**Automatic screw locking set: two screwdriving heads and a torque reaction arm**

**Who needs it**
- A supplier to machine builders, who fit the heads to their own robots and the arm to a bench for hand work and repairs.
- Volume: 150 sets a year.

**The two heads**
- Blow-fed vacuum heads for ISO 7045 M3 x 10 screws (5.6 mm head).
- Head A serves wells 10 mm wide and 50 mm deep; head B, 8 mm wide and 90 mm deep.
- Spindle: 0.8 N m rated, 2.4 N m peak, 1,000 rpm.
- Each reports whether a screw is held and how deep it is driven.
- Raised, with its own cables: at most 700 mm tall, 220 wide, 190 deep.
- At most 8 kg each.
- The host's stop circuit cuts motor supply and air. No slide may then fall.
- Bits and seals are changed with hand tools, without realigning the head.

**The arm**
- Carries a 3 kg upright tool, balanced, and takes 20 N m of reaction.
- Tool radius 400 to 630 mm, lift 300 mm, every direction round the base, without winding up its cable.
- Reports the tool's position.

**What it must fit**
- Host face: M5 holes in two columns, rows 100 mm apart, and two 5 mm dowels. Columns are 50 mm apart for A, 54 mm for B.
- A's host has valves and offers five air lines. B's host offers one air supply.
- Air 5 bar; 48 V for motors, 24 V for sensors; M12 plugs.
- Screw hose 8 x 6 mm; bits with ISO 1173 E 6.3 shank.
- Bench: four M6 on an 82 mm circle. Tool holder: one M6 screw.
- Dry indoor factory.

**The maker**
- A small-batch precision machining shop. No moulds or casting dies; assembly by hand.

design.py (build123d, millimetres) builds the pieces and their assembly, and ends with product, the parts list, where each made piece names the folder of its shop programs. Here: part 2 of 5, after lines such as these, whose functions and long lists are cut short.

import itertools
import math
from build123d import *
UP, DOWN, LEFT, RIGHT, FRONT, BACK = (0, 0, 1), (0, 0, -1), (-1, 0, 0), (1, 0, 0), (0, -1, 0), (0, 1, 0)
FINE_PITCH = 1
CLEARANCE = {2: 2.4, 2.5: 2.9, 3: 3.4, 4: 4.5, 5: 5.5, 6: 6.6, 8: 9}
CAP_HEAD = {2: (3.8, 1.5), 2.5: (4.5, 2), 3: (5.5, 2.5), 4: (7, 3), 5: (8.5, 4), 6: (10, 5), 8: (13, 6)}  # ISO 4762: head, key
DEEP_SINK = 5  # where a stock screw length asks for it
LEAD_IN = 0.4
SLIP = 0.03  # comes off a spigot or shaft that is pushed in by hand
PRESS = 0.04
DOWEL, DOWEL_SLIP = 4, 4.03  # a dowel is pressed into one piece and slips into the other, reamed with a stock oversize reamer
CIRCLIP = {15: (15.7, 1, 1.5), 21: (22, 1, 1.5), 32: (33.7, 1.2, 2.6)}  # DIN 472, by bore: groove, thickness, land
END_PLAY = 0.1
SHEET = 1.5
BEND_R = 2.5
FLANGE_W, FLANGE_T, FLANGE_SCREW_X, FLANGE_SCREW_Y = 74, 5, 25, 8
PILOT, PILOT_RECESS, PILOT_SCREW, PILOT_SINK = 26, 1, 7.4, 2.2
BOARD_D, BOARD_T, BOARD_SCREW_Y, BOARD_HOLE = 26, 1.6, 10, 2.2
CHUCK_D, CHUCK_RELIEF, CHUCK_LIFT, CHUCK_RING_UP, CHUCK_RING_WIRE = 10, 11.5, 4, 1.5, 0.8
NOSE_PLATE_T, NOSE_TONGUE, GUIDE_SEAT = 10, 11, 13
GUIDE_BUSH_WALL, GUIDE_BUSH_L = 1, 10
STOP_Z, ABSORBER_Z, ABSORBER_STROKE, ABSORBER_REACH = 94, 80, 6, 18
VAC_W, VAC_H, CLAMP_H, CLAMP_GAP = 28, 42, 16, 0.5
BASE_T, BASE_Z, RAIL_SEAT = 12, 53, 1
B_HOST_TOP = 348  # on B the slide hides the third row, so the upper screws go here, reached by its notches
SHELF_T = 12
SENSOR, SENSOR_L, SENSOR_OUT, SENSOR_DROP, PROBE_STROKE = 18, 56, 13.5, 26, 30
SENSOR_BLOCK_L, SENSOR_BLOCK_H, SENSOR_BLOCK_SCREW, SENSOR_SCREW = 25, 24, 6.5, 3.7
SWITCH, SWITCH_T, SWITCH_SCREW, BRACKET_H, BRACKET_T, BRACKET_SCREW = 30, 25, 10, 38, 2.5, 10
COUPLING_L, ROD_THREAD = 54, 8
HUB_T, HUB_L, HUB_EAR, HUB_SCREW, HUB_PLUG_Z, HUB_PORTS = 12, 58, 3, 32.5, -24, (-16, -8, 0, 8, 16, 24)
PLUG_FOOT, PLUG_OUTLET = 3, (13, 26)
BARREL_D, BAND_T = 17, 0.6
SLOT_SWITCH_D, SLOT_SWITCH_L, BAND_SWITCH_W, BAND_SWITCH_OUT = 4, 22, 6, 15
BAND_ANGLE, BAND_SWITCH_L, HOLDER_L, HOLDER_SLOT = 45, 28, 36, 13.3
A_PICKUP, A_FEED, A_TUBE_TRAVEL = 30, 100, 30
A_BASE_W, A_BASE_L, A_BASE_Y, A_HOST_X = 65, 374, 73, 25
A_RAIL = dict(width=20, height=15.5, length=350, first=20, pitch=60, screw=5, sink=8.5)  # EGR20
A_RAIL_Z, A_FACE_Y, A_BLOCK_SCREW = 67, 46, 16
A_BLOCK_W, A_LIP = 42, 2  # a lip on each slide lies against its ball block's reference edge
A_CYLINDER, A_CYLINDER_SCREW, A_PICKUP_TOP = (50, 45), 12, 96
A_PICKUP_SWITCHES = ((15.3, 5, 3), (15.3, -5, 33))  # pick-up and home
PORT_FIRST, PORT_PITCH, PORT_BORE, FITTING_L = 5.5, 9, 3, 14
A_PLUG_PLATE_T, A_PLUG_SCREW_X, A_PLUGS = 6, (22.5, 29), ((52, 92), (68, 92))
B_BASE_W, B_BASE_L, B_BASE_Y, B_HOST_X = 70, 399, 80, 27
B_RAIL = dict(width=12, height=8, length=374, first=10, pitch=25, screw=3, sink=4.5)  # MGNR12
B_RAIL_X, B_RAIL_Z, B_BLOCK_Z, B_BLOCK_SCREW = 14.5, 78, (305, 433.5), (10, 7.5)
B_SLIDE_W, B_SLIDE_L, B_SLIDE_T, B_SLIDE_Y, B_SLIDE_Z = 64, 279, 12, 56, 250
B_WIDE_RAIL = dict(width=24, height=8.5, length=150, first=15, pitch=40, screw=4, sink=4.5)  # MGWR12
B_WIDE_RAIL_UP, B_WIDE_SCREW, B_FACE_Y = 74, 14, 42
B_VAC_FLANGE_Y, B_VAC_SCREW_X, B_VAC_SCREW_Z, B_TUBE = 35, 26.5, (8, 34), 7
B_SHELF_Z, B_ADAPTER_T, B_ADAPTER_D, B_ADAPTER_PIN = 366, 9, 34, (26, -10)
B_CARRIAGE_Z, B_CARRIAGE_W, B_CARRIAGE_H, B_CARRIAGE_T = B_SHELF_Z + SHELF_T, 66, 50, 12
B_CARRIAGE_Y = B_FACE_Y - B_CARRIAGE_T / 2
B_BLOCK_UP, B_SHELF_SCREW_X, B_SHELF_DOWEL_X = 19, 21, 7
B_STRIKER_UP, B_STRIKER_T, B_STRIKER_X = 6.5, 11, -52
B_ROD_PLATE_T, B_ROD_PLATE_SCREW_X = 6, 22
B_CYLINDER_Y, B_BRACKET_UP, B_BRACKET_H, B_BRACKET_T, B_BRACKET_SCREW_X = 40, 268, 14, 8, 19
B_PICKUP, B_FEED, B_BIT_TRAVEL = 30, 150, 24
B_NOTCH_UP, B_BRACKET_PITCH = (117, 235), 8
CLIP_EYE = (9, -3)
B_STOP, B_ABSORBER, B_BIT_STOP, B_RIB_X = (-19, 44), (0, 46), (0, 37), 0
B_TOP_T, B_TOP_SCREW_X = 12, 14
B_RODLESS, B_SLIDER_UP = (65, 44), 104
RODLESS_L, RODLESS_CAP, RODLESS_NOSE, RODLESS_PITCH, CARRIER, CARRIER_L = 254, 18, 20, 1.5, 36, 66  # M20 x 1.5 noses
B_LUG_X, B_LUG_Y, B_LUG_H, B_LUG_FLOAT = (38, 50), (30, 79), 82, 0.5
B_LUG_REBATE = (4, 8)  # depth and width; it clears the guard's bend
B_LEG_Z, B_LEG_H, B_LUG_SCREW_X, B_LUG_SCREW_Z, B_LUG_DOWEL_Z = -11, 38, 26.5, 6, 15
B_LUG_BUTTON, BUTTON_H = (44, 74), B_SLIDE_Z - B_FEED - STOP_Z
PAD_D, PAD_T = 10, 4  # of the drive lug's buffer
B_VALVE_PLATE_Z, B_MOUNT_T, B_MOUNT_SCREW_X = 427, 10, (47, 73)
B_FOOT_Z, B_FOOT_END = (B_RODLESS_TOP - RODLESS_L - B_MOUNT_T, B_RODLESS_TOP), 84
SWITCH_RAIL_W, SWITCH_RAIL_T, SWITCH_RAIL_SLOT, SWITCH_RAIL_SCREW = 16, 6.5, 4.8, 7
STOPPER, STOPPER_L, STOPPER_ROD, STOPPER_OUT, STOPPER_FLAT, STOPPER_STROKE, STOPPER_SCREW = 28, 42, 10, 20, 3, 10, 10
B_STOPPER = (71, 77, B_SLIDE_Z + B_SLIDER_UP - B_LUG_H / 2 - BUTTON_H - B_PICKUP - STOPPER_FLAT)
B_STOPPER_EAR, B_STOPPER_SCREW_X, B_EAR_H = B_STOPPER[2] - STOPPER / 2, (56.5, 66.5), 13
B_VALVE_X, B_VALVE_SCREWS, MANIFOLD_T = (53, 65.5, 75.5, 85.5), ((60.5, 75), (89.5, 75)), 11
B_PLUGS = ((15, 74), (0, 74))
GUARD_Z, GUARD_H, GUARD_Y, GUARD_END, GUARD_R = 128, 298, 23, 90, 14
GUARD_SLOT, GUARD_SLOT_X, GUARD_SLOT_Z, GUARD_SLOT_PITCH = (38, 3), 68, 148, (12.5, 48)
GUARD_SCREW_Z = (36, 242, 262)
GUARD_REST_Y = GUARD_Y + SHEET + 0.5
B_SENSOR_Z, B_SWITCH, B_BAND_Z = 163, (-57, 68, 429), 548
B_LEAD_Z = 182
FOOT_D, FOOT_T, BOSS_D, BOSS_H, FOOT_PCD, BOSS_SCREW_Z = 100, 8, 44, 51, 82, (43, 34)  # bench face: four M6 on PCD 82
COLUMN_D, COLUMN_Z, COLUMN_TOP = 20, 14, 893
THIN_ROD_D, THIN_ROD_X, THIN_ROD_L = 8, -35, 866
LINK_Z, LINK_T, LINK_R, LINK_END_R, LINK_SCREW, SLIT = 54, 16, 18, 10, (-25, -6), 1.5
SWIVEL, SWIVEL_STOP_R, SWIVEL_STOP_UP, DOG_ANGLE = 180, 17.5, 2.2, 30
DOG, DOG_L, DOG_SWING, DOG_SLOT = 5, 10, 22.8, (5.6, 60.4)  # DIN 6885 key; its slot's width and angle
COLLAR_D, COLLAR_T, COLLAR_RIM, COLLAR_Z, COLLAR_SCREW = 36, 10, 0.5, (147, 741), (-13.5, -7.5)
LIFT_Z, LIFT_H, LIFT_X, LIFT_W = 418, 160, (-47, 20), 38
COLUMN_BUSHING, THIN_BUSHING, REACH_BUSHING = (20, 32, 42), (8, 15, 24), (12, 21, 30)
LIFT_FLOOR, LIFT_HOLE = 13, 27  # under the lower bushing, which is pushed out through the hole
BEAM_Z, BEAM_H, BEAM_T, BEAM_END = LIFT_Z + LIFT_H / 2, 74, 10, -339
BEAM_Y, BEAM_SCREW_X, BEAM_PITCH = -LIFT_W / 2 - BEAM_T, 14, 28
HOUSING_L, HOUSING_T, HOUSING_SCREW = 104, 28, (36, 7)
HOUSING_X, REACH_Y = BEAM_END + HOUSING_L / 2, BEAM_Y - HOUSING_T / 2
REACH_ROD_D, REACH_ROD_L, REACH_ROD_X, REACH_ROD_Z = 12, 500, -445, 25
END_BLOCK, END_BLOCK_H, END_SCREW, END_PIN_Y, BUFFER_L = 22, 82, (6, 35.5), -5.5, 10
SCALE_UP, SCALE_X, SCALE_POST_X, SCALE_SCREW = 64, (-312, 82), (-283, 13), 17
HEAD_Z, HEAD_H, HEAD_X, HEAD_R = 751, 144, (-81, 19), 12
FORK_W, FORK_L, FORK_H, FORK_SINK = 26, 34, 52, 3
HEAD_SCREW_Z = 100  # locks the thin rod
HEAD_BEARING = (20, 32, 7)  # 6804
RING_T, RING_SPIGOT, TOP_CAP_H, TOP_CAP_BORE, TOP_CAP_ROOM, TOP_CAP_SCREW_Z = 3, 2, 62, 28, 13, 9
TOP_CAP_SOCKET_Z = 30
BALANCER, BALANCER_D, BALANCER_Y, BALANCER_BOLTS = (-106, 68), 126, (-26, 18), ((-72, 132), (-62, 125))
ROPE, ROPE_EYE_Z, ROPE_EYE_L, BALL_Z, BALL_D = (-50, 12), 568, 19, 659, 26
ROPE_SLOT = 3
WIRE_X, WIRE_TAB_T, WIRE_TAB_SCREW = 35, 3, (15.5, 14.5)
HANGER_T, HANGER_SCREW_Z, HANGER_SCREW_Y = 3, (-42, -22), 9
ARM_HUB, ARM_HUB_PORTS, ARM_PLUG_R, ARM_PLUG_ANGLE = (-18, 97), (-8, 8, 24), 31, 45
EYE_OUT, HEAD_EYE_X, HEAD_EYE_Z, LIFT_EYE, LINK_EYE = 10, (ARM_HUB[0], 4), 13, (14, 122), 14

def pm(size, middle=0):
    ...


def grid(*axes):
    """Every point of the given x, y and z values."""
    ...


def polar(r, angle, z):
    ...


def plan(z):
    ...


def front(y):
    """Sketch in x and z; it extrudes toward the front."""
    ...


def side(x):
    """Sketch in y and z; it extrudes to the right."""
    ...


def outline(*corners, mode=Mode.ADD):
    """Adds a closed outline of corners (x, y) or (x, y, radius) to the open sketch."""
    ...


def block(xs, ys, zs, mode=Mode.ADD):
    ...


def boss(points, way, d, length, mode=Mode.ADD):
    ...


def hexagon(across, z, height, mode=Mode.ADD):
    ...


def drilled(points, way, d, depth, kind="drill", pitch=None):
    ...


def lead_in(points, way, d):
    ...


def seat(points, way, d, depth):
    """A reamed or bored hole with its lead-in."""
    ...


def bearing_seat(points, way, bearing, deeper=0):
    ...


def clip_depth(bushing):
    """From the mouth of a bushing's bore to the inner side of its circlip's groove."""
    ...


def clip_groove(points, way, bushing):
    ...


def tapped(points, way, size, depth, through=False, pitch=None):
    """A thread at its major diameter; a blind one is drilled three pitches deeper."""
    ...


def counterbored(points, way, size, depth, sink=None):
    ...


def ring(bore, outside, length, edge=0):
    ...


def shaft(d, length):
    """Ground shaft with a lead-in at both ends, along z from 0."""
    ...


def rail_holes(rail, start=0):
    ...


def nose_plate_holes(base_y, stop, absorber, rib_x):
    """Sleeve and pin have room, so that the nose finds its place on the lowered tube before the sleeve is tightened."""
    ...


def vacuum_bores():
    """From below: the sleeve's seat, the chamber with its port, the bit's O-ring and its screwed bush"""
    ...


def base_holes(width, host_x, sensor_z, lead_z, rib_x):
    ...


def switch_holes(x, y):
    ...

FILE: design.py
def make_plug_plate():
    """On the base plate's top edge; it carries the fixed ends of the driver's two cables"""
    edge, back = A_BASE_W / 2, A_BASE_Y + BASE_T
    with BuildPart() as part:
        with BuildSketch():
            outline((19.5, A_BASE_Y, 1), (edge, A_BASE_Y, 1), (edge, back, 5), (77, back, 2), (77, 112, 2), (40, 112, 2), (19.5, back, 2))
        extrude(amount=A_PLUG_PLATE_T)
        drilled(grid(A_PLUG_SCREW_X, back - BASE_T / 2, 0), UP, CLEARANCE[3], A_PLUG_PLATE_T)
        tapped([(*point, 0) for point in A_PLUGS], UP, 4, A_PLUG_PLATE_T, through=True)
    return part.part


# ================================================================ head B
def ear_screws(y, z):
    """Those of the two cylinder feet, the valve plate and the stopper's bracket, with the jaw tips at z."""
    return (grid(B_MOUNT_SCREW_X, y, [z + low + B_MOUNT_T / 2 for low in (*B_FOOT_Z, B_VALVE_PLATE_Z)])
            + grid(B_STOPPER_SCREW_X, y, z + B_STOPPER_EAR - B_EAR_H / 2))


def make_base_plate_b():
    """From the middle of the lower edge of its front face. Three ears behind the guard carry the feed drive"""
    half, foot, spare = B_BASE_W / 2, B_FOOT_Z[0] + B_MOUNT_T, B_EAR_H - B_MOUNT_T
    ears = [(low - BASE_Z, high - BASE_Z) for low, high in
            ((foot - B_EAR_H, foot), (B_STOPPER_EAR - B_EAR_H, B_STOPPER_EAR), (B_FOOT_Z[1] - spare, B_VALVE_PLATE_Z + B_MOUNT_T))]
    with BuildPart() as part:
        with BuildSketch(front(BASE_T)):
            outline((-half, 0), (half, 0),
                    *[corner for low, high in ears for corner in ((half, low, 5), (80, low, 2), (80, high, 2), (half, high, 5))],
                    (half, B_BASE_L), (-half, B_BASE_L))
        extrude(amount=BASE_T)
        for x in pm(B_RAIL_X):
            block(pm(B_RAIL["width"] / 2 + 0.05, x), (0, RAIL_SEAT), (0, B_BASE_L), Mode.SUBTRACT)
        tapped(grid(pm(B_RAIL_X), 0, rail_holes(B_RAIL, B_RAIL_Z - BASE_Z)), BACK, 3, BASE_T, through=True)
        base_holes(B_BASE_W, B_HOST_X, B_SENSOR_Z, B_LEAD_Z, B_RIB_X)
        counterbored(grid(pm(B_HOST_X), 0, B_HOST_TOP), BACK, 5, BASE_T)
        tapped(grid(pm(B_TOP_SCREW_X), BASE_T / 2, B_BASE_L), DOWN, 4, 10)
        counterbored(ear_screws(BASE_T, -BASE_Z), FRONT, 4, BASE_T)
        tapped(grid(half, BASE_T / 2, [GUARD_Z + z - BASE_Z for z in GUARD_SCREW_Z]), LEFT, 3, 8)
        tapped(grid(-half, BASE_T / 2, pm(BRACKET_SCREW, B_SWITCH[2] - BASE_Z)), RIGHT, 3, 8)
    return part.part


def make_nose_plate_b():
    t = NOSE_TONGUE
    with BuildPart() as part:
        with BuildSketch():
            outline((-31, B_BASE_Y), (-31, 29, 2), (-t, 14, 6), (-t, -t, 8), (t, -t, 8), (t, 14, 6), (31, 29, 2), (31, B_BASE_Y))
        extrude(amount=NOSE_PLATE_T)
        nose_plate_holes(B_BASE_Y, B_STOP, B_ABSORBER, B_RIB_X)
        tapped([(-B_STOP[0], B_STOP[1], 0)], UP, 6, NOSE_PLATE_T, through=True)
    return part.part


def make_top_stop():
    """Keeps the blocks on their rails when the cylinder is off; in work the cylinder's own bumper ends the throttled return."""
    with BuildPart() as part:
        with BuildSketch():
            outline((-21, BASE_T, 1), (-21, -11, 1), (21, -11, 1), (21, BASE_T, 1))
        extrude(amount=B_TOP_T)
        counterbored(grid(pm(B_TOP_SCREW_X), BASE_T / 2, B_TOP_T), DOWN, 4, B_TOP_T)
        tapped([(x, y - B_BASE_Y, B_TOP_T) for x, y in B_PLUGS], DOWN, 4, B_TOP_T, through=True)
    return part.part


def slide_block_holes(y):
    return [point for x, z in grid(pm(B_RAIL_X), B_BLOCK_Z)
            for point in grid(pm(B_BLOCK_SCREW[0], x), y, pm(B_BLOCK_SCREW[1], z - B_SLIDE_Z))]


def make_slide_plate():
    """From the middle of the lower edge of its front face."""
    with BuildPart() as part:
        with BuildSketch(front(B_SLIDE_T)):
            RectangleRounded(B_SLIDE_W, B_SLIDE_L, 1, align=(Align.CENTER, Align.MIN))
            with Locations(*grid(pm(B_SLIDE_W / 2), B_NOTCH_UP)):
                SlotOverall(20, 9, mode=Mode.SUBTRACT)
        extrude(amount=B_SLIDE_T)
        counterbored(slide_block_holes(0), BACK, 3, B_SLIDE_T, sink=DEEP_SINK)
        counterbored(grid(B_LUG_SCREW_X, 0, pm(B_LUG_SCREW_Z, B_SLIDER_UP + B_LEG_Z)), BACK, 4, B_SLIDE_T)
        seat(grid(B_LUG_SCREW_X, B_SLIDE_T, pm(B_LUG_DOWEL_Z, B_SLIDER_UP + B_LEG_Z)), FRONT, DOWEL, 10)
        tapped(grid(0, 0, rail_holes(B_WIDE_RAIL, B_WIDE_RAIL_UP)), BACK, 4, B_SLIDE_T, through=True)
        tapped(grid(pm(B_VAC_SCREW_X), 0, B_VAC_SCREW_Z), BACK, 4, B_SLIDE_T, through=True)
        tapped(grid(pm(B_BRACKET_SCREW_X), 0, [B_BRACKET_UP - B_BRACKET_PITCH * k for k in range(3)]), BACK, 4, B_SLIDE_T, through=True)
        seat(grid(pm(B_VAC_SCREW_X), 0, VAC_H / 2), BACK, DOWEL, B_SLIDE_T)
    return part.part


def make_vacuum_block_b():
    half, flange, y = VAC_W / 2, B_SLIDE_W / 2, B_VAC_FLANGE_Y
    with BuildPart() as part:
        with BuildSketch():
            outline((-flange, B_SLIDE_Y), (-flange, y, 1), (-half, y, 7), (-half, -half, 1),
                    (half, -half, 1), (half, y, 7), (flange, y, 1), (flange, B_SLIDE_Y))
        extrude(amount=VAC_H)
        vacuum_bores()
        counterbored(grid(pm(B_VAC_SCREW_X), y, B_VAC_SCREW_Z), BACK, 4, B_SLIDE_Y - y)
        seat(grid(pm(B_VAC_SCREW_X), B_SLIDE_Y, VAC_H / 2), FRONT, DOWEL_SLIP, B_SLIDE_Y - y)
        tapped([(*B_BIT_STOP, VAC_H)], DOWN, 6, 18)
        tapped([(*B_STOP, 0), (*B_ABSORBER, 0)], UP, 6, 12)  # steel rests that strike the stop bolt and the absorber
    return part.part


def make_shelf_b():
    half, tip = B_CARRIAGE_W / 2, -B_ADAPTER_D / 2
    with BuildPart() as part:
        with BuildSketch():
            outline((-half, B_FACE_Y), (-half, tip, 1), (-19, tip, 1), (-19, 19, 8), (19, 19, 8), (19, tip, 1), (half, tip, 1), (half, B_FACE_Y))
        extrude(amount=SHELF_T)
        counterbored(grid(pm(FLANGE_SCREW_X), FLANGE_SCREW_Y, 0), UP, 4, SHELF_T, sink=DEEP_SINK)
        counterbored(grid(pm(B_SHELF_SCREW_X), B_CARRIAGE_Y, 0), UP, 4, SHELF_T)
        seat(grid(pm(B_SHELF_DOWEL_X), B_CARRIAGE_Y, 0) + grid(pm(B_ADAPTER_PIN[0]), B_ADAPTER_PIN[1], 0), UP, DOWEL, SHELF_T)
    return part.part


def make_driver_adapter():
    """Centres the driver on the forked shelf; two set screws lock it on its pins."""
    x, y = B_ADAPTER_PIN
    with BuildPart() as part:
        with BuildSketch() as sketch:
            Rectangle(B_CARRIAGE_W, B_ADAPTER_D)
            chamfer(sketch.vertices(), 2.5)
        extrude(amount=B_ADAPTER_T)
        seat([(0, 0, B_ADAPTER_T)], DOWN, PILOT, B_ADAPTER_T)
        drilled(grid(pm(FLANGE_SCREW_X), FLANGE_SCREW_Y, 0), UP, CLEARANCE[4], B_ADAPTER_T)
        seat(grid(pm(x), y, 0), UP, DOWEL_SLIP, B_ADAPTER_T)
        tapped(grid(pm(x), -B_ADAPTER_D / 2, B_ADAPTER_T / 2), BACK, 5, 10.5)
    return part.part


def make_carriage_b():
    with BuildPart() as part:
        with BuildSketch(front(B_FACE_Y)):
            Rectangle(B_CARRIAGE_W, B_CARRIAGE_H, align=(Align.CENTER, Align.MIN))
        extrude(amount=B_CARRIAGE_T)
        counterbored(grid(pm(B_WIDE_SCREW), B_FACE_Y - B_CARRIAGE_T, pm(B_WIDE_SCREW, B_BLOCK_UP)), BACK, 3, B_CARRIAGE_T, sink=DEEP_SINK)
        tapped(grid(pm(B_SHELF_SCREW_X), B_CARRIAGE_Y, 0), UP, 4, 10)
        seat(grid(pm(B_SHELF_DOWEL_X), B_CARRIAGE_Y, 0), UP, DOWEL_SLIP, 10)
        tapped(grid(pm(B_ROD_PLATE_SCREW_X), B_CARRIAGE_Y, B_CARRIAGE_H), DOWN, 3, 7)
        tapped([(-B_CARRIAGE_W / 2, B_CARRIAGE_Y, B_STRIKER_UP)], RIGHT, 4, 6.5)
    return part.part


def make_rod_plate():
    with BuildPart() as part:
        with BuildSketch():
            with Locations((0, B_CARRIAGE_Y + 2)):
                RectangleRounded(58, 16, 1)
        extrude(amount=B_ROD_PLATE_T)
        counterbored(grid(pm(B_ROD_PLATE_SCREW_X), B_CARRIAGE_Y, B_ROD_PLATE_T), DOWN, 3, B_ROD_PLATE_T)
        tapped([(0, B_CYLINDER_Y, 0)], UP, 5, B_ROD_PLATE_T, through=True)
    return part.part


def make_cylinder_bracket():
    y = B_SLIDE_Y - B_BRACKET_T
    with BuildPart() as part:
        with BuildSketch(plan(-B_BRACKET_H / 2)):
            outline((-25, B_SLIDE_Y), (-25, y, 1), (-10, y, 4), (-10, B_CYLINDER_Y - 10, 6),
                    (10, B_CYLINDER_Y - 10, 6), (10, y, 4), (25, y, 1), (25, B_SLIDE_Y))
        extrude(amount=B_BRACKET_H)
        tapped([(0, B_CYLINDER_Y, B_BRACKET_H / 2)], DOWN, 10, B_BRACKET_H, through=True, pitch=FINE_PITCH)
        counterbored(grid(pm(B_BRACKET_SCREW_X), y, 0), BACK, 4, B_BRACKET_T)
    return part.part


def make_striker_b():
    root, near = -B_CARRIAGE_W / 2, B_FACE_Y - B_CARRIAGE_T
    with BuildPart() as part:
        with BuildSketch(plan(-B_STRIKER_T / 2)):
            outline((root, near - 4), (root, B_FACE_Y), (-38, B_FACE_Y, 4), (-38, 87, 1), (B_STRIKER_X, 87, 1), (B_STRIKER_X, near - 4, 2))
        extrude(amount=B_STRIKER_T)
        counterbored([(B_STRIKER_X, B_CARRIAGE_Y, 0)], RIGHT, 4, root - B_STRIKER_X)
    return part.part


B_FORK_X = B_RODLESS[0] - CARRIER / 2 - B_LUG_FLOAT


def make_drive_lug():
    """Floating bracket, about the carrier's middle: two claws take the carrier by its ends, and the web keeps it from turning on its tube"""
    (inner, outer), (near, far), leg = B_LUG_X, B_LUG_Y, B_SLIDE_Y + B_SLIDE_T
    with BuildPart() as part:
        with BuildSketch(side(inner)):
            with Locations(((near + far) / 2, 0)):
                RectangleRounded(far - near, B_LUG_H, 1)
        extrude(amount=outer - inner)
        with BuildSketch(side(B_FORK_X)):
            with Locations((near, 0)):
                RectangleRounded(2 * (leg - near), CARRIER_L + 2 * END_PLAY, 5)
        extrude(amount=outer - B_FORK_X, mode=Mode.SUBTRACT)
        block((inner, inner + B_LUG_REBATE[0]), (near, near + B_LUG_REBATE[1]), pm(B_LUG_H / 2), Mode.SUBTRACT)
        block((B_LUG_SCREW_X - 5, inner), (leg, far), pm(B_LEG_H / 2, B_LEG_Z))
        tapped(grid(B_LUG_SCREW_X, far, pm(B_LUG_SCREW_Z, B_LEG_Z)), FRONT, 4, far - leg, through=True)
        seat(grid(B_LUG_SCREW_X, far, pm(B_LUG_DOWEL_Z, B_LEG_Z)), FRONT, DOWEL_SLIP, far - leg)
        tapped([(*B_LUG_BUTTON, -B_LUG_H / 2)], UP, 6, 12)
    return part.part


def stopper_screws(x):
    return [(x, B_STOPPER[1] + s, B_STOPPER[2] - s) for s in pm(STOPPER_SCREW)]


def make_stopper_bracket():
    """Stands on the base plate's middle ear, which takes the slide's blow at the pick-up stop"""
    x, y, z = B_STOPPER
    (near, far), top, thick = pm(STOPPER / 2, y), z + STOPPER / 2, STOPPER_OUT - 1
    with BuildPart() as part:
        with BuildSketch(side(x)):
            outline((near, B_STOPPER_EAR - B_EAR_H), (B_BASE_Y, B_STOPPER_EAR - B_EAR_H), (B_BASE_Y, B_STOPPER_EAR),
                    (far, B_STOPPER_EAR), (far, top), (near, top))
        extrude(amount=-thick)
        drilled([B_STOPPER], LEFT, STOPPER_ROD + 0.5, thick)
        tapped(stopper_screws(x), LEFT, 3, 8)
        tapped(grid(B_STOPPER_SCREW_X, B_BASE_Y, B_STOPPER_EAR - B_EAR_H / 2), FRONT, 4, 10)
    return part.part


def make_cylinder_foot():
    """Takes a nose of the rodless cylinder under its nut, carries the switch rail and backs the guard"""
    with BuildPart() as part:
        with BuildSketch():
            outline((41, B_BASE_Y), (41, GUARD_REST_Y, 16), (B_FOOT_END, GUARD_REST_Y, 3), (B_FOOT_END, B_BASE_Y))
        extrude(amount=B_MOUNT_T)
        seat([(*B_RODLESS, 0)], UP, RODLESS_NOSE + 0.2, B_MOUNT_T)
        lead_in([(*B_RODLESS, B_MOUNT_T)], DOWN, RODLESS_NOSE + 0.2)
        tapped(grid(B_MOUNT_SCREW_X, B_BASE_Y, B_MOUNT_T / 2), FRONT, 4, 10)
        tapped([(B_FOOT_END, B_RODLESS[1] + SWITCH_RAIL_SCREW, B_MOUNT_T / 2)], LEFT, 3, 6.5)
    return part.part


def make_valve_plate():
    with BuildPart() as part:
        with BuildSketch():
            outline((38, B_BASE_Y), (38, 21, 1), (94, 21, 1), (94, B_BASE_Y))
        extrude(amount=B_MOUNT_T)
        tapped(grid(B_MOUNT_SCREW_X, B_BASE_Y, B_MOUNT_T / 2), FRONT, 4, 10)
        tapped([(*point, 0) for point in B_VALVE_SCREWS], UP, 4, B_MOUNT_T, through=True)
    return part.part


def make_guard():
    wall, back, lug = B_BASE_W / 2, B_BASE_Y + BASE_T, B_SLIDE_Z + B_SLIDER_UP + B_LEG_Z - GUARD_Z
    with BuildPart() as part:
        with BuildSketch():
            outline((wall, back), (wall, GUARD_Y, GUARD_R + SHEET), (GUARD_END, GUARD_Y), (GUARD_END, GUARD_Y + SHEET),
                    (wall + SHEET, GUARD_Y + SHEET, GUARD_R), (wall + SHEET, back))
        extrude(amount=GUARD_H)
        with BuildSketch(front(GUARD_Y + SHEET)):
            with Locations((GUARD_SLOT_X, GUARD_SLOT_Z)), GridLocations(*GUARD_SLOT_PITCH, 3, 6):
                SlotOverall(*GUARD_SLOT, rotation=90)
        extrude(amount=SHEET, mode=Mode.SUBTRACT)
        with BuildSketch(side(wall)):
            with Locations((back, lug - B_FEED / 2)):
                RectangleRounded(2 * (back - B_SLIDE_Y - B_SLIDE_T) + 3, B_FEED + B_LEG_H + 4, 2)  # way of the drive lug, open to the back
            with Locations((back, B_FOOT_Z[0] - 4 - GUARD_Z), (back, B_FOOT_Z[1] + 11 - GUARD_Z)):
                RectangleRounded(2 * BASE_T + 2, 40, 1)  # clear the base plate's ears
        extrude(amount=SHEET, mode=Mode.SUBTRACT)
        drilled(grid(wall, back - BASE_T / 2, GUARD_SCREW_Z), RIGHT, CLEARANCE[3], SHEET)
    return part.part


def make_switch_bracket_b():
    x, y, _ = B_SWITCH
    wall, back = -B_BASE_W / 2, B_BASE_Y + BASE_T
    with BuildPart() as part:
        with BuildSketch(plan(-BRACKET_H / 2)):
            outline((wall, back), (wall - BRACKET_T, back), (wall - BRACKET_T, y + BRACKET_T, BEND_R), (x - 17, y + BRACKET_T), (x - 17, y), (wall, y, BEND_R + BRACKET_T))
        extrude(amount=BRACKET_H)
        switch_holes(x, y)
        drilled(grid(wall, back - BASE_T / 2, pm(BRACKET_SCREW)), LEFT, CLEARANCE[3], BRACKET_T)
    return part.part


# ================================================================ arm
def make_arm_base():
    """A dog slides in the slot in its top, so that the swivel's stop leaves a full turn."""
    foot, hub = FOOT_D / 2, BOSS_D / 2
    with BuildPart() as part:
        with BuildSketch(Plane.XZ):
            outline((0, 0), (foot - 0.5, 0), (foot, 0.5), (foot, FOOT_T - 1), (foot - 1, FOOT_T), (hub, FOOT_T, 2),
                    (hub, BOSS_H - 1), (hub - 1, BOSS_H), (0, BOSS_H))
        revolve(axis=Axis.Z)
        seat([(0, 0, BOSS_H)], DOWN, COLUMN_D + SLIP, BOSS_H - COLUMN_Z)
        counterbored([(0, 0, 0)], UP, 8, COLUMN_Z)
        drilled(grid(pm(FOOT_PCD / 2), 0, 0) + grid(0, pm(FOOT_PCD / 2), 0), UP, CLEARANCE[6], FOOT_T)
        tapped([(-hub, 0, BOSS_SCREW_Z[0])], RIGHT, 6, 13, through=True)
        tapped([(0, -hub, BOSS_SCREW_Z[1])], BACK, 6, 13, through=True)
        with BuildSketch(plan(BOSS_H)):
            with BuildLine(mode=Mode.PRIVATE):
                way = CenterArc((0, 0), SWIVEL_STOP_R, DOG_ANGLE - DOG_SLOT[1] / 2, DOG_SLOT[1])
            SlotArc(way, DOG_SLOT[0])
        extrude(amount=SWIVEL_STOP_UP - DOG, mode=Mode.SUBTRACT)
        tapped([polar(ARM_PLUG_R, ARM_PLUG_ANGLE, 0)], UP, 4, FOOT_T, through=True)
    return part.part


def make_column():
    length = COLUMN_TOP - COLUMN_Z
    with BuildPart() as part:
        add(shaft(COLUMN_D, length))
        tapped([(0, 0, 0)], UP, 8, 17)
        tapped([(0, 0, length)], DOWN, 8, 16)
    return part.part


def make_thin_rod():
    return shaft(THIN_ROD_D, THIN_ROD_L)


def make_reach_rod():
    return shaft(REACH_ROD_D, REACH_ROD_L)


def rod_clamp(z, height):
    """A slit through the thin rod's seat and the screw that draws it shut."""
    block((THIN_ROD_X - LINK_END_R - 1, -LINK_R + 1), pm(SLIT / 2), (0, height), Mode.SUBTRACT)
    counterbored([(LINK_SCREW[0], -LINK_R, z)], BACK, 5, LINK_R, sink=LINK_R + LINK_SCREW[1])
    tapped([(LINK_SCREW[0], 0, z)], BACK, 5, LINK_R, through=True)


LINK_FLANK = polar(1, math.degrees(math.acos((LINK_R - LINK_END_R) / THIN_ROD_X)), 0)  # the way its back flank faces
LINK_EYE_AT = tuple(Plane((0, 0, 0), x_dir=LINK_FLANK, z_dir=UP).from_local_coords((LINK_R, LINK_EYE, LINK_T / 2)))


def link_sketch():
    """Round about the column, round about the thin rod, and tangent between."""
    lean, rise, _ = LINK_FLANK
    with BuildSketch(mode=Mode.PRIVATE) as sketch:
        Circle(LINK_R)
        with Locations((THIN_ROD_X, 0)):
            Circle(LINK_END_R)
        outline(*[(x + r * lean, hand * r * rise) for x, r, hand in
                  ((0, LINK_R, -1), (0, LINK_R, 1), (THIN_ROD_X, LINK_END_R, 1), (THIN_ROD_X, LINK_END_R, -1))])
    return sketch.sketch


def make_lower_link():
    with BuildPart() as part:
        extrude(link_sketch(), amount=LINK_T)
        seat([(0, 0, 0)], UP, COLUMN_D + 4, LINK_T)
        seat([(THIN_ROD_X, 0, LINK_T)], DOWN, THIN_ROD_D, LINK_T)
        rod_clamp(LINK_T / 2, LINK_T)
        seat([polar(SWIVEL_STOP_R, DOG_ANGLE + SWIVEL, 0)], UP, DOWEL, 9)  # the swivel's stop pin
        tapped([LINK_EYE_AT], tuple(-Vector(LINK_FLANK)), 4, 7)
    return part.part


def make_top_cap():
    """Clamps the thin rod and holds the angle board over the column's magnet."""
    with BuildPart() as part:
        extrude(link_sketch(), amount=TOP_CAP_H)
        seat([(0, 0, 0)], UP, TOP_CAP_BORE, TOP_CAP_ROOM)
        drilled([(0, 0, 0)], UP, 15, 40)
        tapped(grid(0, pm(BOARD_SCREW_Y), TOP_CAP_ROOM), UP, 2, 5)
        tapped([(0, LINK_R, TOP_CAP_SOCKET_Z)], FRONT, 12, 14, through=True, pitch=FINE_PITCH)  # M12 socket
        seat([(THIN_ROD_X, 0, 0)], UP, THIN_ROD_D, 25)
        rod_clamp(TOP_CAP_SCREW_Z, TOP_CAP_H)
        tapped(grid(-19, pm(8), TOP_CAP_H), DOWN, 4, 8)
    return part.part


def make_collar():
    """Slit clamp collar; its raised rim carries a bearing's inner ring."""
    r, face = COLLAR_D / 2, COLLAR_T - COLLAR_RIM
    with BuildPart() as part:
        with BuildSketch(Plane.XZ):
            outline((0, 0), (r - 0.8, 0), (r, 0.8), (r, face - 0.8), (r - 0.8, face), (11.8, face), (11.8, COLLAR_T), (0, COLLAR_T))
        revolve(axis=Axis.Z)
        seat([(0, 0, 0)], UP, COLUMN_D + SLIP, COLLAR_T)
        block((-r, 0), pm(SLIT / 2), (0, COLLAR_T), Mode.SUBTRACT)
        counterbored([(COLLAR_SCREW[0], -r, COLLAR_T / 2)], BACK, 3, r, sink=r + COLLAR_SCREW[1])
        tapped([(COLLAR_SCREW[0], 0, COLLAR_T / 2)], BACK, 3, 13.5, through=True)
    return part.part


def beam_screws(y, z):
    return grid((BEAM_SCREW_X, BEAM_SCREW_X - BEAM_PITCH), y, pm(REACH_ROD_Z, z))

def make_lift_housing():
    """The ball bushings slide into H7 bores, and circlips keep them there."""
    with BuildPart() as part:
        with BuildSketch():
            with Locations((sum(LIFT_X) / 2, 0)):
                RectangleRounded(LIFT_X[1] - LIFT_X[0], LIFT_W, 1)
        extrude(amount=LIFT_H)
        drilled([(0, 0, 0)], UP, LIFT_HOLE, LIFT_FLOOR)
        seat([(0, 0, LIFT_H)], DOWN, COLUMN_BUSHING[1], LIFT_H - LIFT_FLOOR)  # one bore, so that both bushings run in line
        for z, way, room in ((0, UP, 4), (LIFT_H, DOWN, 2)):
            drilled([(THIN_ROD_X, 0, z)], way, THIN_ROD_D + room, LIFT_H / 2 + 1)
        lead_in([(0, 0, 0)], UP, LIFT_HOLE)
        seat([(THIN_ROD_X, 0, LIFT_H)], DOWN, THIN_BUSHING[1], THIN_BUSHING[2] + clip_depth(THIN_BUSHING))
        clip_groove([(0, 0, LIFT_H)], DOWN, COLUMN_BUSHING)
        clip_groove([(THIN_ROD_X, 0, LIFT_H)], DOWN, THIN_BUSHING)
        tapped([(LIFT_X[1], *LIFT_EYE)], LEFT, 4, 6.5)
        tapped(beam_screws(-LIFT_W / 2, LIFT_H / 2), BACK, 5, 8.5)
        tapped([(LIFT_X[0], ROPE[1], ROPE_EYE_Z - LIFT_Z)], RIGHT, 4, 8)
        tapped(grid(WIRE_TAB_SCREW[0], pm(WIRE_TAB_SCREW[1]), LIFT_H), DOWN, 3, 6)
    return part.part


def make_bushing_spacer():
    """Between the lift housing's two bushings"""
    _, outside, length = COLUMN_BUSHING
    return ring(outside - 5, outside - 1, LIFT_H - LIFT_FLOOR - 2 * length - clip_depth(COLUMN_BUSHING), edge=LEAD_IN)


def make_reach_spacer():
    """Keeps the two bushings of a reach rod apart, against their circlips"""
    _, outside, length = REACH_BUSHING
    return ring(outside - 5, outside - 1, HOUSING_L - 2 * (length + clip_depth(REACH_BUSHING)), edge=LEAD_IN)


def make_beam():
    """Two posts carry the reach sensor; a row of spare holes runs along the lower edge."""
    half, top = BEAM_H / 2, SCALE_UP + SCALE_SCREW + 8
    (a, b), (c, d) = (pm(7, x) for x in SCALE_POST_X)
    with BuildPart() as part:
        with BuildSketch(front(BEAM_T)):
            outline((BEAM_END, -half, 1), (d, -half, 1), (d, top, 1), (c, top, 1), (c, half, 6),
                    (b, half, 6), (b, top, 1), (a, top, 1), (a, half, 6), (BEAM_END, half, 1))
        extrude(amount=BEAM_T)
        row = grid([BEAM_SCREW_X - k * BEAM_PITCH for k in range(2, 9)], 0, -REACH_ROD_Z)
        counterbored(beam_screws(0, 0) + row, BACK, 5, BEAM_T)
        counterbored(grid(pm(HOUSING_SCREW[0], HOUSING_X), BEAM_T, pm(HOUSING_SCREW[1])), FRONT, 5, BEAM_T)
        tapped(grid(SCALE_POST_X, 0, pm(SCALE_SCREW, SCALE_UP)), BACK, 4, BEAM_T, through=True)
    return part.part


def make_reach_housing():
    half = HOUSING_L / 2
    with BuildPart() as part:
        with BuildSketch(side(-half)):
            RectangleRounded(HOUSING_T, BEAM_H, 1.5)
        extrude(amount=HOUSING_L)
        seat(grid(-half, 0, pm(REACH_ROD_Z)), RIGHT, REACH_BUSHING[1], HOUSING_L)
        lead_in(grid(half, 0, pm(REACH_ROD_Z)), LEFT, REACH_BUSHING[1])
        for x, way in ((-half, RIGHT), (half, LEFT)):
            clip_groove(grid(x, 0, pm(REACH_ROD_Z)), way, REACH_BUSHING)
        tapped(grid(pm(HOUSING_SCREW[0]), HOUSING_T / 2, pm(HOUSING_SCREW[1])), FRONT, 5, 8.5)
        tapped([(-half, 0, 0)], RIGHT, 4, 8)
    return part.part


def make_end_block():
    half, (x, z) = END_BLOCK / 2, END_SCREW
    with BuildPart() as part:
        with BuildSketch(side(-half)):
            RectangleRounded(END_BLOCK, END_BLOCK_H, 1)
        extrude(amount=END_BLOCK)
        seat(grid(half, 0, pm(REACH_ROD_Z)), LEFT, REACH_ROD_D, END_BLOCK)
        for hand in (-1, 1):
            block(pm(half), pm(SLIT / 2), (hand * REACH_ROD_Z, hand * END_BLOCK_H / 2), Mode.SUBTRACT)
        counterbored(grid(pm(x), -half, pm(z)), BACK, 3, half)
        tapped(grid(pm(x), 0, pm(z)), BACK, 3, half, through=True)
        tapped([(-half, 0, 0)], RIGHT, 6, END_BLOCK, through=True)  # tool holder: M6
        tapped([(0, END_PIN_Y, END_BLOCK_H / 2)], DOWN, 4, 8.2)
    return part.part


def make_sensor_pin():
    eye = SCALE_UP - 3 - END_BLOCK_H / 2
    with BuildPart() as part:
        with BuildSketch(Plane.XZ):
            outline((0, -7), (1.5, -7), (2, -6.5), (2, -1.5), (1.5, -1.5), (1.5, 0), (4, 0), (4, eye), (1.9, eye), (1.9, eye + 2),
                    (2.5, eye + 2), (2.5, 31.4), (1.9, 32), (0, 32))
        revolve(axis=Axis.Z)
    return part.part


def make_head():
    """Turns on the column; the balancer nests in its arc and hangs between its cheeks."""
    (near, far), half = HEAD_X, LIFT_W / 2
    with BuildPart() as part:
        with BuildSketch():
            outline((near, -half), (far, -half, HEAD_R), (far, half, HEAD_R), (near, half))
        extrude(amount=HEAD_H)
        with BuildSketch(front(half)):
            with Locations(BALANCER):
                Circle(BALANCER_D / 2 + 1)
        extrude(amount=LIFT_W, mode=Mode.SUBTRACT)
        with BuildSketch(plan(HEAD_H)):
            with Locations((near, 0)):
                RectangleRounded(2 * FORK_L, FORK_W, 7)
        extrude(amount=-FORK_H, mode=Mode.SUBTRACT)
        drilled([(0, 0, 0)], UP, 25, HEAD_H)
        bearing_seat([(0, 0, 0)], UP, HEAD_BEARING)
        bearing_seat([(0, 0, HEAD_H)], DOWN, HEAD_BEARING, RING_SPIGOT)
        for z, way, room in ((0, UP, 1), (HEAD_H, DOWN, 0.2)):
            drilled([(THIN_ROD_X, 0, z)], way, THIN_ROD_D + room, HEAD_H / 2 + 1)
        tapped([(THIN_ROD_X, half, HEAD_SCREW_Z)], FRONT, 6, half - 1)
        drilled([(*ROPE, 0)], UP, 5.5, BALANCER[1])
        block(pm(ROPE_SLOT / 2, ROPE[0]), (ROPE[1], half), (0, BALANCER[1]), Mode.SUBTRACT)  # the rope is laid in from behind
        tapped(grid(ARM_HUB[0], half, pm(HUB_SCREW, ARM_HUB[1])), FRONT, 3, 8)
        tapped(grid(HEAD_EYE_X, half, HEAD_EYE_Z), FRONT, 4, 6.5)
        counterbored([(x, -half, z) for x, z in BALANCER_BOLTS], BACK, 4, half, sink=FORK_SINK)
        tapped([(x, 0, z) for x, z in BALANCER_BOLTS], BACK, 4, half, through=True)
        tapped(grid(far, 0, [HEAD_H + z for z in HANGER_SCREW_Z]), LEFT, 3, 8, through=True)
    return part.part


def make_bearing_spacer():
    """Between the head bearings' inner rings, so that the plug's force passes the balls by"""
    return ring(COLUMN_D + 1, COLUMN_D + 3, HEAD_H - RING_SPIGOT - 2 * HEAD_BEARING[2], edge=0.2)


def make_cap_ring():
    """Centres the top cap on the head and keeps the upper bearing in."""
    low, high = (HEAD_BEARING[1] - SLIP) / 2, (TOP_CAP_BORE - SLIP) / 2
    top = RING_T + RING_SPIGOT
    with BuildPart() as part:
        with BuildSketch(Plane.XZ):
            outline((12.5, -RING_SPIGOT), (low - 0.3, -RING_SPIGOT), (low, 0.3 - RING_SPIGOT), (low, 0), (LINK_R, 0), (LINK_R, RING_T),
                    (high, RING_T), (high, top - 0.3), (high - 0.3, top), (12.5, top))
        revolve(axis=Axis.Z)
    return part.part


def make_column_plug():
    """Seats on the column's end, holds the upper bearing down and carries the angle magnet"""
    with BuildPart() as part:
        with BuildSketch(Plane.XZ):
            outline((0, -14), (3.2, -14), (4, -13.2), (4, -2.5), (3.1, -2.5), (3.1, 0), (11.5, 0), (11.5, 4), (6, 4), (6, 13), (0, 13))
        revolve(axis=Axis.Z)
        drilled([(0, 0, 13)], DOWN, 6.1, 2)
        for hand in (-1, 1):
            block((hand * 5, hand * 7), pm(6), (5, 13), Mode.SUBTRACT)
    return part.part


def make_sensor_hanger():
    """From the top of the head's flat right side."""
    t = HANGER_T
    with BuildPart() as part:
        with BuildSketch(front(16)):
            outline((0, -50), (t, -50), (t, -t, t), (30, -t), (30, 0), (0, 0, 2 * t))
        extrude(amount=32)
        drilled(grid(0, 0, HANGER_SCREW_Z), RIGHT, CLEARANCE[3], t)
        drilled(grid(WIRE_X - HEAD_X[1], pm(HANGER_SCREW_Y), 0), DOWN, CLEARANCE[3], t)
    return part.part


def make_wire_tab():
    """Takes the end of the height encoder's wire"""
    half = LIFT_W / 2
    with BuildPart() as part:
        with BuildSketch():
            outline((11, -half, 1), (22, -half, 3), (WIRE_X + 6, -5, 3), (WIRE_X + 6, 5, 3), (22, half, 3), (11, half, 1))
            with Locations(*grid(WIRE_TAB_SCREW[0], pm(WIRE_TAB_SCREW[1])), (WIRE_X, 0)):
                Circle(CLEARANCE[3] / 2, mode=Mode.SUBTRACT)
        extrude(amount=WIRE_TAB_T)
    return part.part


# ================================================================ standard parts
def cap_screw(size, length):
    head, key = CAP_HEAD[size]
    with BuildPart() as part:
        with BuildSketch(Plane.XZ):
            outline((0, -length), (0.38 * size, -length), (size / 2, 0.12 * size - length), (size / 2, 0), (head / 2, 0),
                    (head / 2, 0.9 * size), (0.45 * head, size), (0, size))
        revolve(axis=Axis.Z)
        hexagon(key, 0.45 * size, size, Mode.SUBTRACT)
    return part.part


def button_screw(size, length):
    head, height = 0.95 * size, 0.55 * size
    with BuildPart() as part:
        with BuildSketch(Plane.XZ):
            outline((0, -length), (0.38 * size, -length), (size / 2, 0.12 * size - length), (size / 2, 0), (head, 0),
                    (head, 0.15 * height), (0.9 * head, 0.4 * height), (0.45 * head, height), (0, height))
        revolve(axis=Axis.Z)
        hexagon(0.63 * size, 0.3 * height, height, Mode.SUBTRACT)
    return part.part


def hex_bolt(size, length, across, height):
    with BuildPart() as part:
        hexagon(across, 0, height)
        boss([(0, 0, 0)], DOWN, size, length)
    return part.part


def set_screw(size, length):
    with BuildPart() as part:
        boss([(0, 0, 0)], DOWN, size, length)
        chamfer(part.edges().sort_by(Axis.Z)[0], 0.12 * size)
        hexagon(size / 2, 0, -size / 2, Mode.SUBTRACT)
    return part.part


def nut(size, across, height):
    with BuildPart() as part:
        hexagon(across, 0, height)
        Hole(size / 2)
    return part.part


def dowel(d, length):
    with BuildPart() as part:
        boss([(0, 0, 0)], UP, d, length)
        chamfer(part.edges().filter_by(GeomType.CIRCLE), d / 10)
    return part.part


def o_ring(bore, cord):
    with BuildPart() as part:
        Torus((bore + cord) / 2, cord / 2)
    return part.part


def inner_ring(bore, outside, width):
    return ring(bore, bore + 0.32 * (outside - bore), width)


def outer_ring(bore, outside, width):
    return ring(bore + 0.32 * (outside - bore) + 0.1, outside, width, edge=0.3)


def make_spindle_clip():
    with BuildPart() as part:
        with BuildSketch():
            Circle(6)
            Circle(3, mode=Mode.SUBTRACT)
            outline((0, -2.6), (2, -2.6), (7, -4), (7, 4), (2, 2.6), (0, 2.6), mode=Mode.SUBTRACT)
        extrude(amount=0.7)
    return part.part


def make_chuck_ring():
    with BuildPart() as part:
        Torus(CHUCK_D / 2, CHUCK_RING_WIRE / 2, major_angle=330, align=None)
    return part.part


def circlip(bushing):
    """As it sits in its groove, with its two plier lugs."""
    bore = bushing[1]
    groove, thick, _ = CIRCLIP[bore]
    lugs, lug = [polar(0.42 * bore, angle, 0) for angle in pm(25)], 0.08 * bore
    with BuildPart() as part:
        with BuildSketch():
            Circle(groove / 2)
            Circle(0.43 * bore, mode=Mode.SUBTRACT)
            outline((0, 0), *(polar(groove, angle, 0)[:2] for angle in pm(15)), mode=Mode.SUBTRACT)
            with Locations(*lugs):
                Circle(lug)
                Circle(lug / 2, mode=Mode.SUBTRACT)
        extrude(amount=thick)
    return part.part


def make_swivel_dog():
    with BuildPart() as part:
        with BuildSketch():
            SlotOverall(DOG_L, DOG, rotation=90)
        extrude(amount=DOG)
    return part.part


def guide_bush(tube):
    return ring(tube + 0.06, tube + 2 * GUIDE_BUSH_WALL + PRESS, GUIDE_BUSH_L, edge=0.3)


def make_magnet():
    with BuildPart() as part:
        boss([(0, 0, 0)], UP, 6, 3)
    return part.part


# ================================================================ bought units
def rail_section(width, height, play=0):
    """Profile rail with a ball track in each flank; its foot lies on y = 0."""
    half, track, deep = width / 2 + play, -0.62 * height, 0.13 * height
    flank = [(half, 0), (half, track + 1.5 * deep), (half - deep, track + deep / 2), (half - deep, track - deep / 2),
             (half, track - 1.5 * deep), (half, 0.7 * deep - height - play), (half - 0.7 * deep, -height - play)]
    return flank + [(-x, y) for x, y in reversed(flank)]


def rail(sizes):
    with BuildPart() as part:
        with BuildSketch():
            outline(*rail_section(sizes["width"], sizes["height"]))
        extrude(amount=sizes["length"])
        counterbored(grid(0, -sizes["height"], rail_holes(sizes)), BACK, sizes["screw"], sizes["height"], sizes["sink"])
    return part.part


def rail_block(sizes, width, height, length, holes, size, depth):
    """Ball carriage with its two end seals."""
    gap = 0.22 * height
    with BuildPart() as part:
        block(pm(width / 2), (-height, -gap), pm(length / 2 - 0.3 * height))
        block(pm(width / 2 - 0.5), (0.7 - height, -gap), pm(length / 2))
        with BuildSketch(plan(-length / 2)):
            outline(*rail_section(sizes["width"], sizes["height"], 0.03))
        extrude(amount=length, mode=Mode.SUBTRACT)
        drilled(grid(holes[0], -height, holes[1]), BACK, size, depth)
    return part.part


LONG_BLOCK = (A_RAIL, A_BLOCK_W, 28, 69, (pm(A_BLOCK_SCREW), pm(A_BLOCK_SCREW)), 5, 7)  # EGH20CA
SHORT_BLOCK = (A_RAIL, A_BLOCK_W, 28, 50, (pm(A_BLOCK_SCREW), 0), 5, 7)  # EGH20SA
SMALL_BLOCK = (B_RAIL, 27, 13, 35, (pm(B_BLOCK_SCREW[0]), pm(B_BLOCK_SCREW[1])), 3, 3.5)  # MGN12C
WIDE_BLOCK = (B_WIDE_RAIL, 40, 14, 60, (pm(B_WIDE_SCREW), pm(B_WIDE_SCREW)), 3, 3.6)  # MGW12H


def push_in(points, way, length=9):
    """Straight push-in fittings for 4 mm hose."""
    boss(points, way, 8, length)
    drilled(points, way, 4.1, length)


def throttle(port, hose_way):
    """Banjo meter-out throttle on a port that faces back; its needle sets the speed of one stroke"""
    x, y, z = port
    boss([port], BACK, 9, 13)
    drilled([(x, y + 13, z)], FRONT, 4, 1.5)
    push_in([(x, y + 8, z)], hose_way, 10)


def make_pickup_cylinder():
    corners = [(s, s) for s in pm(A_CYLINDER_SCREW)]
    with BuildPart() as part:
        with BuildSketch() as sketch:
            Rectangle(34, 34)
            chamfer(sketch.vertices(), 2.5)
            with Locations((12, -17), (-12, 17)):
                Rectangle(2, 5, mode=Mode.SUBTRACT)
            with Locations(*(point[:2] for point in A_PICKUP_SWITCHES)):
                Circle(SLOT_SWITCH_D / 2, mode=Mode.SUBTRACT)
        extrude(amount=62)
        drilled([(0, 0, 8)], UP, 20, 12 + A_PICKUP)
        drilled([(0, 0, 8)], UP, 10.1, 54)
        drilled([(0, 0, 62)], DOWN, 23, 2)
        drilled([(*c, 62) for c in corners], DOWN, 6.5, 6)
        drilled([(*c, 0) for c in corners], UP, 5, 10)
        for port in grid(0, 17, (10, 50)):
            throttle(port, RIGHT)
    return part.part


def make_pickup_piston():
    with BuildPart() as part:
        boss([(0, 0, 8 + A_PICKUP)], UP, 19.9, 12)
        boss([(0, 0, A_PICKUP_TOP)], DOWN, 10, 50)
        drilled([(0, 0, A_PICKUP_TOP)], DOWN, 5, ROD_THREAD + 1)
    return part.part


def round_cylinder(stroke, length, corner, upper):
    """16 mm bore, from the shoulder of its M10 x 1 nose."""
    with BuildPart() as part:
        with BuildSketch(plan(0), plan(length - 16)):
            RectangleRounded(18, 18, corner)
        extrude(amount=16)
        boss([(0, 0, 0)], UP, BARREL_D, length)
        boss([(0, 0, 0)], DOWN, 10, 10)
        drilled([(0, 0, 18)], UP, 16, 8 + stroke)
        drilled([(0, 0, 18)], DOWN, 6.1, 28)
        throttle((0, 7, 9), UP)
        throttle((0, 7, length - 8), upper)
    return part.part


def round_piston(raised, tip):
    with BuildPart() as part:
        boss([(0, 0, 18 + raised)], UP, 15.9, 8)
        boss([(0, 0, tip + ROD_THREAD)], UP, 6, 20 + raised - tip - ROD_THREAD)
        boss([(0, 0, tip)], UP, 5, ROD_THREAD)
    return part.part


def make_floating_joint():
    with BuildPart() as part:
        with BuildSketch(Plane.XZ):
            outline((0, 0), (2.5, 0), (2.5, 19), (5.5, 19), (6.5, 20), (6.5, 40), (4, 41), (4, 44), (0, 44))
        revolve(axis=Axis.Z)
        hexagon(11, 44, COUPLING_L - 44)
        drilled([(0, 0, COUPLING_L)], DOWN, 5, ROD_THREAD + 1)
    return part.part


def saddle(length, foot=-5):
    """A bar that lies along a round cylinder, from the middle of its band."""
    block((7, BAND_SWITCH_OUT), pm(BAND_SWITCH_W / 2), (foot, foot + length))
    drilled([(0, 0, foot)], UP, BARREL_D, length)


def make_band_switch():
    """Reed switch for a round cylinder."""
    with BuildPart() as part:
        saddle(BAND_SWITCH_L)
    return part.part


def make_switch_holder():
    """Reaches up from the bit cylinder's band and carries a slot switch beside the raised piston"""
    with BuildPart() as part:
        saddle(HOLDER_L)
        with Locations((HOLDER_SLOT, 0)):
            Hole(SLOT_SWITCH_D / 2)
    return part.part


def make_switch_band():
    with BuildPart() as part:
        with BuildSketch(plan(-4)):
            for more, mode in ((BAND_T, Mode.ADD), (0, Mode.SUBTRACT)):
                Circle(BARREL_D / 2 + more, mode=mode)
                Rectangle(BAND_SWITCH_OUT + more, BAND_SWITCH_W + 2 * more, align=(Align.MIN, Align.CENTER), mode=mode)
        extrude(amount=8)
    return part.part


def make_rodless_cylinder():
    """From its lower shoulder; a threaded nose and a throttle at each end."""
    with BuildPart() as part:
        boss([(0, 0, 0)], UP, 21.6, RODLESS_L)
        for z, way in ((0, 1), (RODLESS_L, -1)):
            boss([(0, 0, z)], (0, 0, way), 28, RODLESS_CAP)
            boss([(0, 0, z)], (0, 0, -way), RODLESS_NOSE, 2 * B_MOUNT_T)
            throttle((0, 13, z + way * RODLESS_CAP / 2), RIGHT)
        drilled([(0, 0, RODLESS_CAP)], UP, 20, RODLESS_L - 2 * RODLESS_CAP)
    return part.part


def make_rodless_carrier():
    with BuildPart() as part:
        with BuildSketch(plan(-CARRIER_L / 2)):
            RectangleRounded(CARRIER, CARRIER, 2)
            Circle(21.7 / 2, mode=Mode.SUBTRACT)
        extrude(amount=CARRIER_L)
    return part.part


def switch_rail_screws(x):
    return grid(x, SWITCH_RAIL_SCREW, (B_MOUNT_T / 2, RODLESS_L + 1.5 * B_MOUNT_T))


def make_switch_rail():
    """From foot to foot beside the carrier, whose magnets work the switches in its slot."""
    with BuildPart() as part:
        with BuildSketch():
            with Locations((SWITCH_RAIL_T / 2, SWITCH_RAIL_SCREW / 2)):
                Rectangle(SWITCH_RAIL_T, SWITCH_RAIL_W)
            with Locations((SWITCH_RAIL_SLOT, 0)):
                Circle(SLOT_SWITCH_D / 2, mode=Mode.SUBTRACT)
        extrude(amount=RODLESS_L + 2 * B_MOUNT_T)
        drilled(switch_rail_screws(0), RIGHT, CLEARANCE[3], SWITCH_RAIL_T)
    return part.part


def make_stopper_cylinder():
    """From the middle of the face that its rod leaves."""
    with BuildPart() as part:
        with BuildSketch(side(0)):
            RectangleRounded(STOPPER, STOPPER, 2)
        extrude(amount=STOPPER_L)
        drilled([(0, 0, 0)], RIGHT, STOPPER_ROD + 0.05, 20)
        drilled([(20, 0, 0)], RIGHT, 16, 8 + STOPPER_STROKE)
        counterbored([(STOPPER_L, s, -s) for s in pm(STOPPER_SCREW)], LEFT, 3, STOPPER_L)
        push_in(grid((17, 35), 0, STOPPER / 2), UP)
    return part.part


def make_stopper_rod():
    """Drawn in; the drive lug's buffer lands on its flat."""
    with BuildPart() as part:
        boss([(20 + STOPPER_STROKE, 0, 0)], RIGHT, 15.9, 8)
        boss([(20 + STOPPER_STROKE, 0, 0)], LEFT, STOPPER_ROD, 20 + STOPPER_STROKE + STOPPER_OUT)
        block((-STOPPER_OUT, STOPPER_STROKE), pm(STOPPER_ROD / 2), (STOPPER_FLAT, STOPPER_ROD / 2), Mode.SUBTRACT)
    return part.part


def make_pickup_buffer():
    """Stop bolt with a polyurethane pad, from the face that it is screwed to; it softens the slide's blow on the stopper rod"""
    with BuildPart() as part:
        boss([(0, 0, 0)], DOWN, 6, 10)
        hexagon(10, 0, BUTTON_H - PAD_T)
        boss([(0, 0, BUTTON_H)], DOWN, PAD_D, PAD_T)
    return part.part


def make_absorber():
    """M8 x 1 body with a hexagon stop collar, down from the face that its plunger leaves."""
    with BuildPart() as part:
        boss([(0, 0, 0)], DOWN, 8, 45)
        boss([(0, 0, -45)], DOWN, 5, 9)
        boss([(0, 0, -45.5)], DOWN, 6.8, 4)  # adjusting collar with its lock screw
        drilled([(-3.4, 0, -47.5)], RIGHT, 2, 1)
        hexagon(12, 0, -4)
        drilled([(0, 0, -4)], DOWN, 5, 4 + ABSORBER_STROKE)
        drilled([(0, 0, 0)], DOWN, 3.05, 4)
    return part.part


def make_absorber_plunger():
    with BuildPart() as part:
        with BuildSketch(Plane.XZ):
            outline((0, -8), (2.47, -8), (2.47, -4), (1.5, -4), (1.5, 10), (3.3, 10), (3.3, ABSORBER_REACH, 1), (0, ABSORBER_REACH))
        revolve(axis=Axis.Z)
    return part.part


def make_depth_sensor():
    half = SENSOR / 2
    with BuildPart() as part:
        with BuildSketch():
            RectangleRounded(SENSOR, SENSOR, 1)
        extrude(amount=SENSOR_L)
        block(pm(6.5), (-half - 5, -half), (SENSOR_L - 26, SENSOR_L))
        drilled([(0, 0, SENSOR_L - 6)], DOWN, 7, 8 + PROBE_STROKE)
        drilled([(0, 0, SENSOR_L)], DOWN, 4.05, 6)
        drilled(grid(pm(SENSOR_SCREW), half, SENSOR_DROP), FRONT, 3, 4.5)
    return part.part


def make_depth_probe():
    with BuildPart() as part:
        boss([(0, 0, SENSOR_L - 6)], DOWN, 6.9, 8)
        boss([(0, 0, SENSOR_L - 6)], UP, 4, PROBE_STROKE + 7)
        fillet(part.edges().sort_by(Axis.Z)[-1], 1)
    return part.part


def make_pressure_switch():
    """From the middle of its back: display and three keys in front, the port behind."""
    with BuildPart() as part:
        with BuildSketch(front(0)):
            RectangleRounded(SWITCH, SWITCH, 1.5)
        extrude(amount=SWITCH_T)
        block(pm(12), (-SWITCH_T, 0.8 - SWITCH_T), (-5, 12), Mode.SUBTRACT)
        with BuildSketch(front(-SWITCH_T)):
            with Locations((0, -10)), GridLocations(8.5, 0, 3, 1):
                SlotOverall(7, 4.5)
        extrude(amount=0.8)
        boss([(0, 0, 0)], BACK, 12, 10)
        drilled([(0, 10, 0)], FRONT, 5, 6)
        drilled([(s, 0, s) for s in pm(SWITCH_SCREW)], FRONT, 3, 5.5)
    return part.part


def make_switch_display():
    with BuildPart() as part:
        block(pm(12), (0.2 - SWITCH_T, 0.8 - SWITCH_T), (-5, 12))
    return part.part


def make_elbow():
    with BuildPart() as part:
        boss([(0, 0, 0)], DOWN, 5, 4)
        hexagon(9, 0, 4)
        boss([(0, 0, 4)], UP, 8.5, 10.5)
        boss([(0, 0, 10)], RIGHT, 7, 10)
        boss([(8, 0, 10)], RIGHT, 10.5, 13)
        boss([(21, 0, 10)], RIGHT, 8, 1.5)
        boss([(22.5, 0, 10)], RIGHT, 10.5, 1.5)
        drilled([(0, 0, -4)], UP, 2.5, 15.5)
        drilled([(0, 0, 10)], RIGHT, 2.4, 12)
        drilled([(12, 0, 10)], RIGHT, 4.1, 12)
    return part.part


def make_hose_clip():
    """From the middle of its foot's hole"""
    x, y = CLIP_EYE
    with BuildPart() as part:
        block((-4.5, x), (-2, 0), pm(4.5))
        boss([(x, y, -4.5)], UP, 5.8, 9)
        drilled([(x, y, -4.5)], UP, 4.1, 9)
        drilled([(0, 0, 0)], FRONT, CLEARANCE[4], 2)
    return part.part


def make_fitting():
    """Straight push-in fitting, screwed in by its inside hexagon."""
    with BuildPart() as part:
        boss([(0, 0, 0)], DOWN, 5, 4)
        boss([(0, 0, 0)], UP, 8, FITTING_L)
        drilled([(0, 0, FITTING_L)], DOWN, 4.1, FITTING_L - 2)
        hexagon(2.5, -4, 6, Mode.SUBTRACT)
    return part.part


def sensor_hub(ports):
    """From the middle of its back: a keyed socket for each sensor, and the plug of their common cable"""
    with BuildPart() as part:
        block((0, HUB_EAR), pm(BASE_T / 2), pm(HUB_SCREW + 3.5))
        block((0, HUB_T), pm(BASE_T / 2), pm(HUB_L / 2))
        boss([(HUB_T, 0, HUB_PLUG_Z)], RIGHT, 8, 7)
        drilled(grid(HUB_T, 0, ports) + [(HUB_T + 7, 0, HUB_PLUG_Z)], LEFT, 6, 5)
        drilled(grid(0, 0, pm(HUB_SCREW)), RIGHT, CLEARANCE[3], HUB_EAR)
    return part.part


def make_base_plug():
    """Angled M12 plug on a screw-on foot, from the foot's hole: the lead comes in from above, the cabinet's cable from behind"""
    y, top = PLUG_OUTLET
    with BuildPart() as part:
        block(pm(6), (-5, y), (0, PLUG_FOOT))
        block(pm(7), pm(7, y), (0, 16))
        boss([(0, y, top)], DOWN, 9, 10)
        boss([(0, y, 8)], BACK, 12, 17)
        drilled([(0, y + 17, 8)], FRONT, 9.5, 8)
        drilled([(0, 0, 0)], UP, CLEARANCE[4], PLUG_FOOT)
    return part.part


def make_cable_eye():
    """Screw-in stand-off that grips an upright lead; it stands out along x"""
    with BuildPart() as part:
        boss([(0, 0, 0)], LEFT, 4, 5)
        boss([(0, 0, 0)], RIGHT, 6, EYE_OUT)
        boss([(EYE_OUT, 0, -4)], UP, 8, 8)
        drilled([(EYE_OUT, 0, -4)], UP, 5.1, 8)
    return part.part
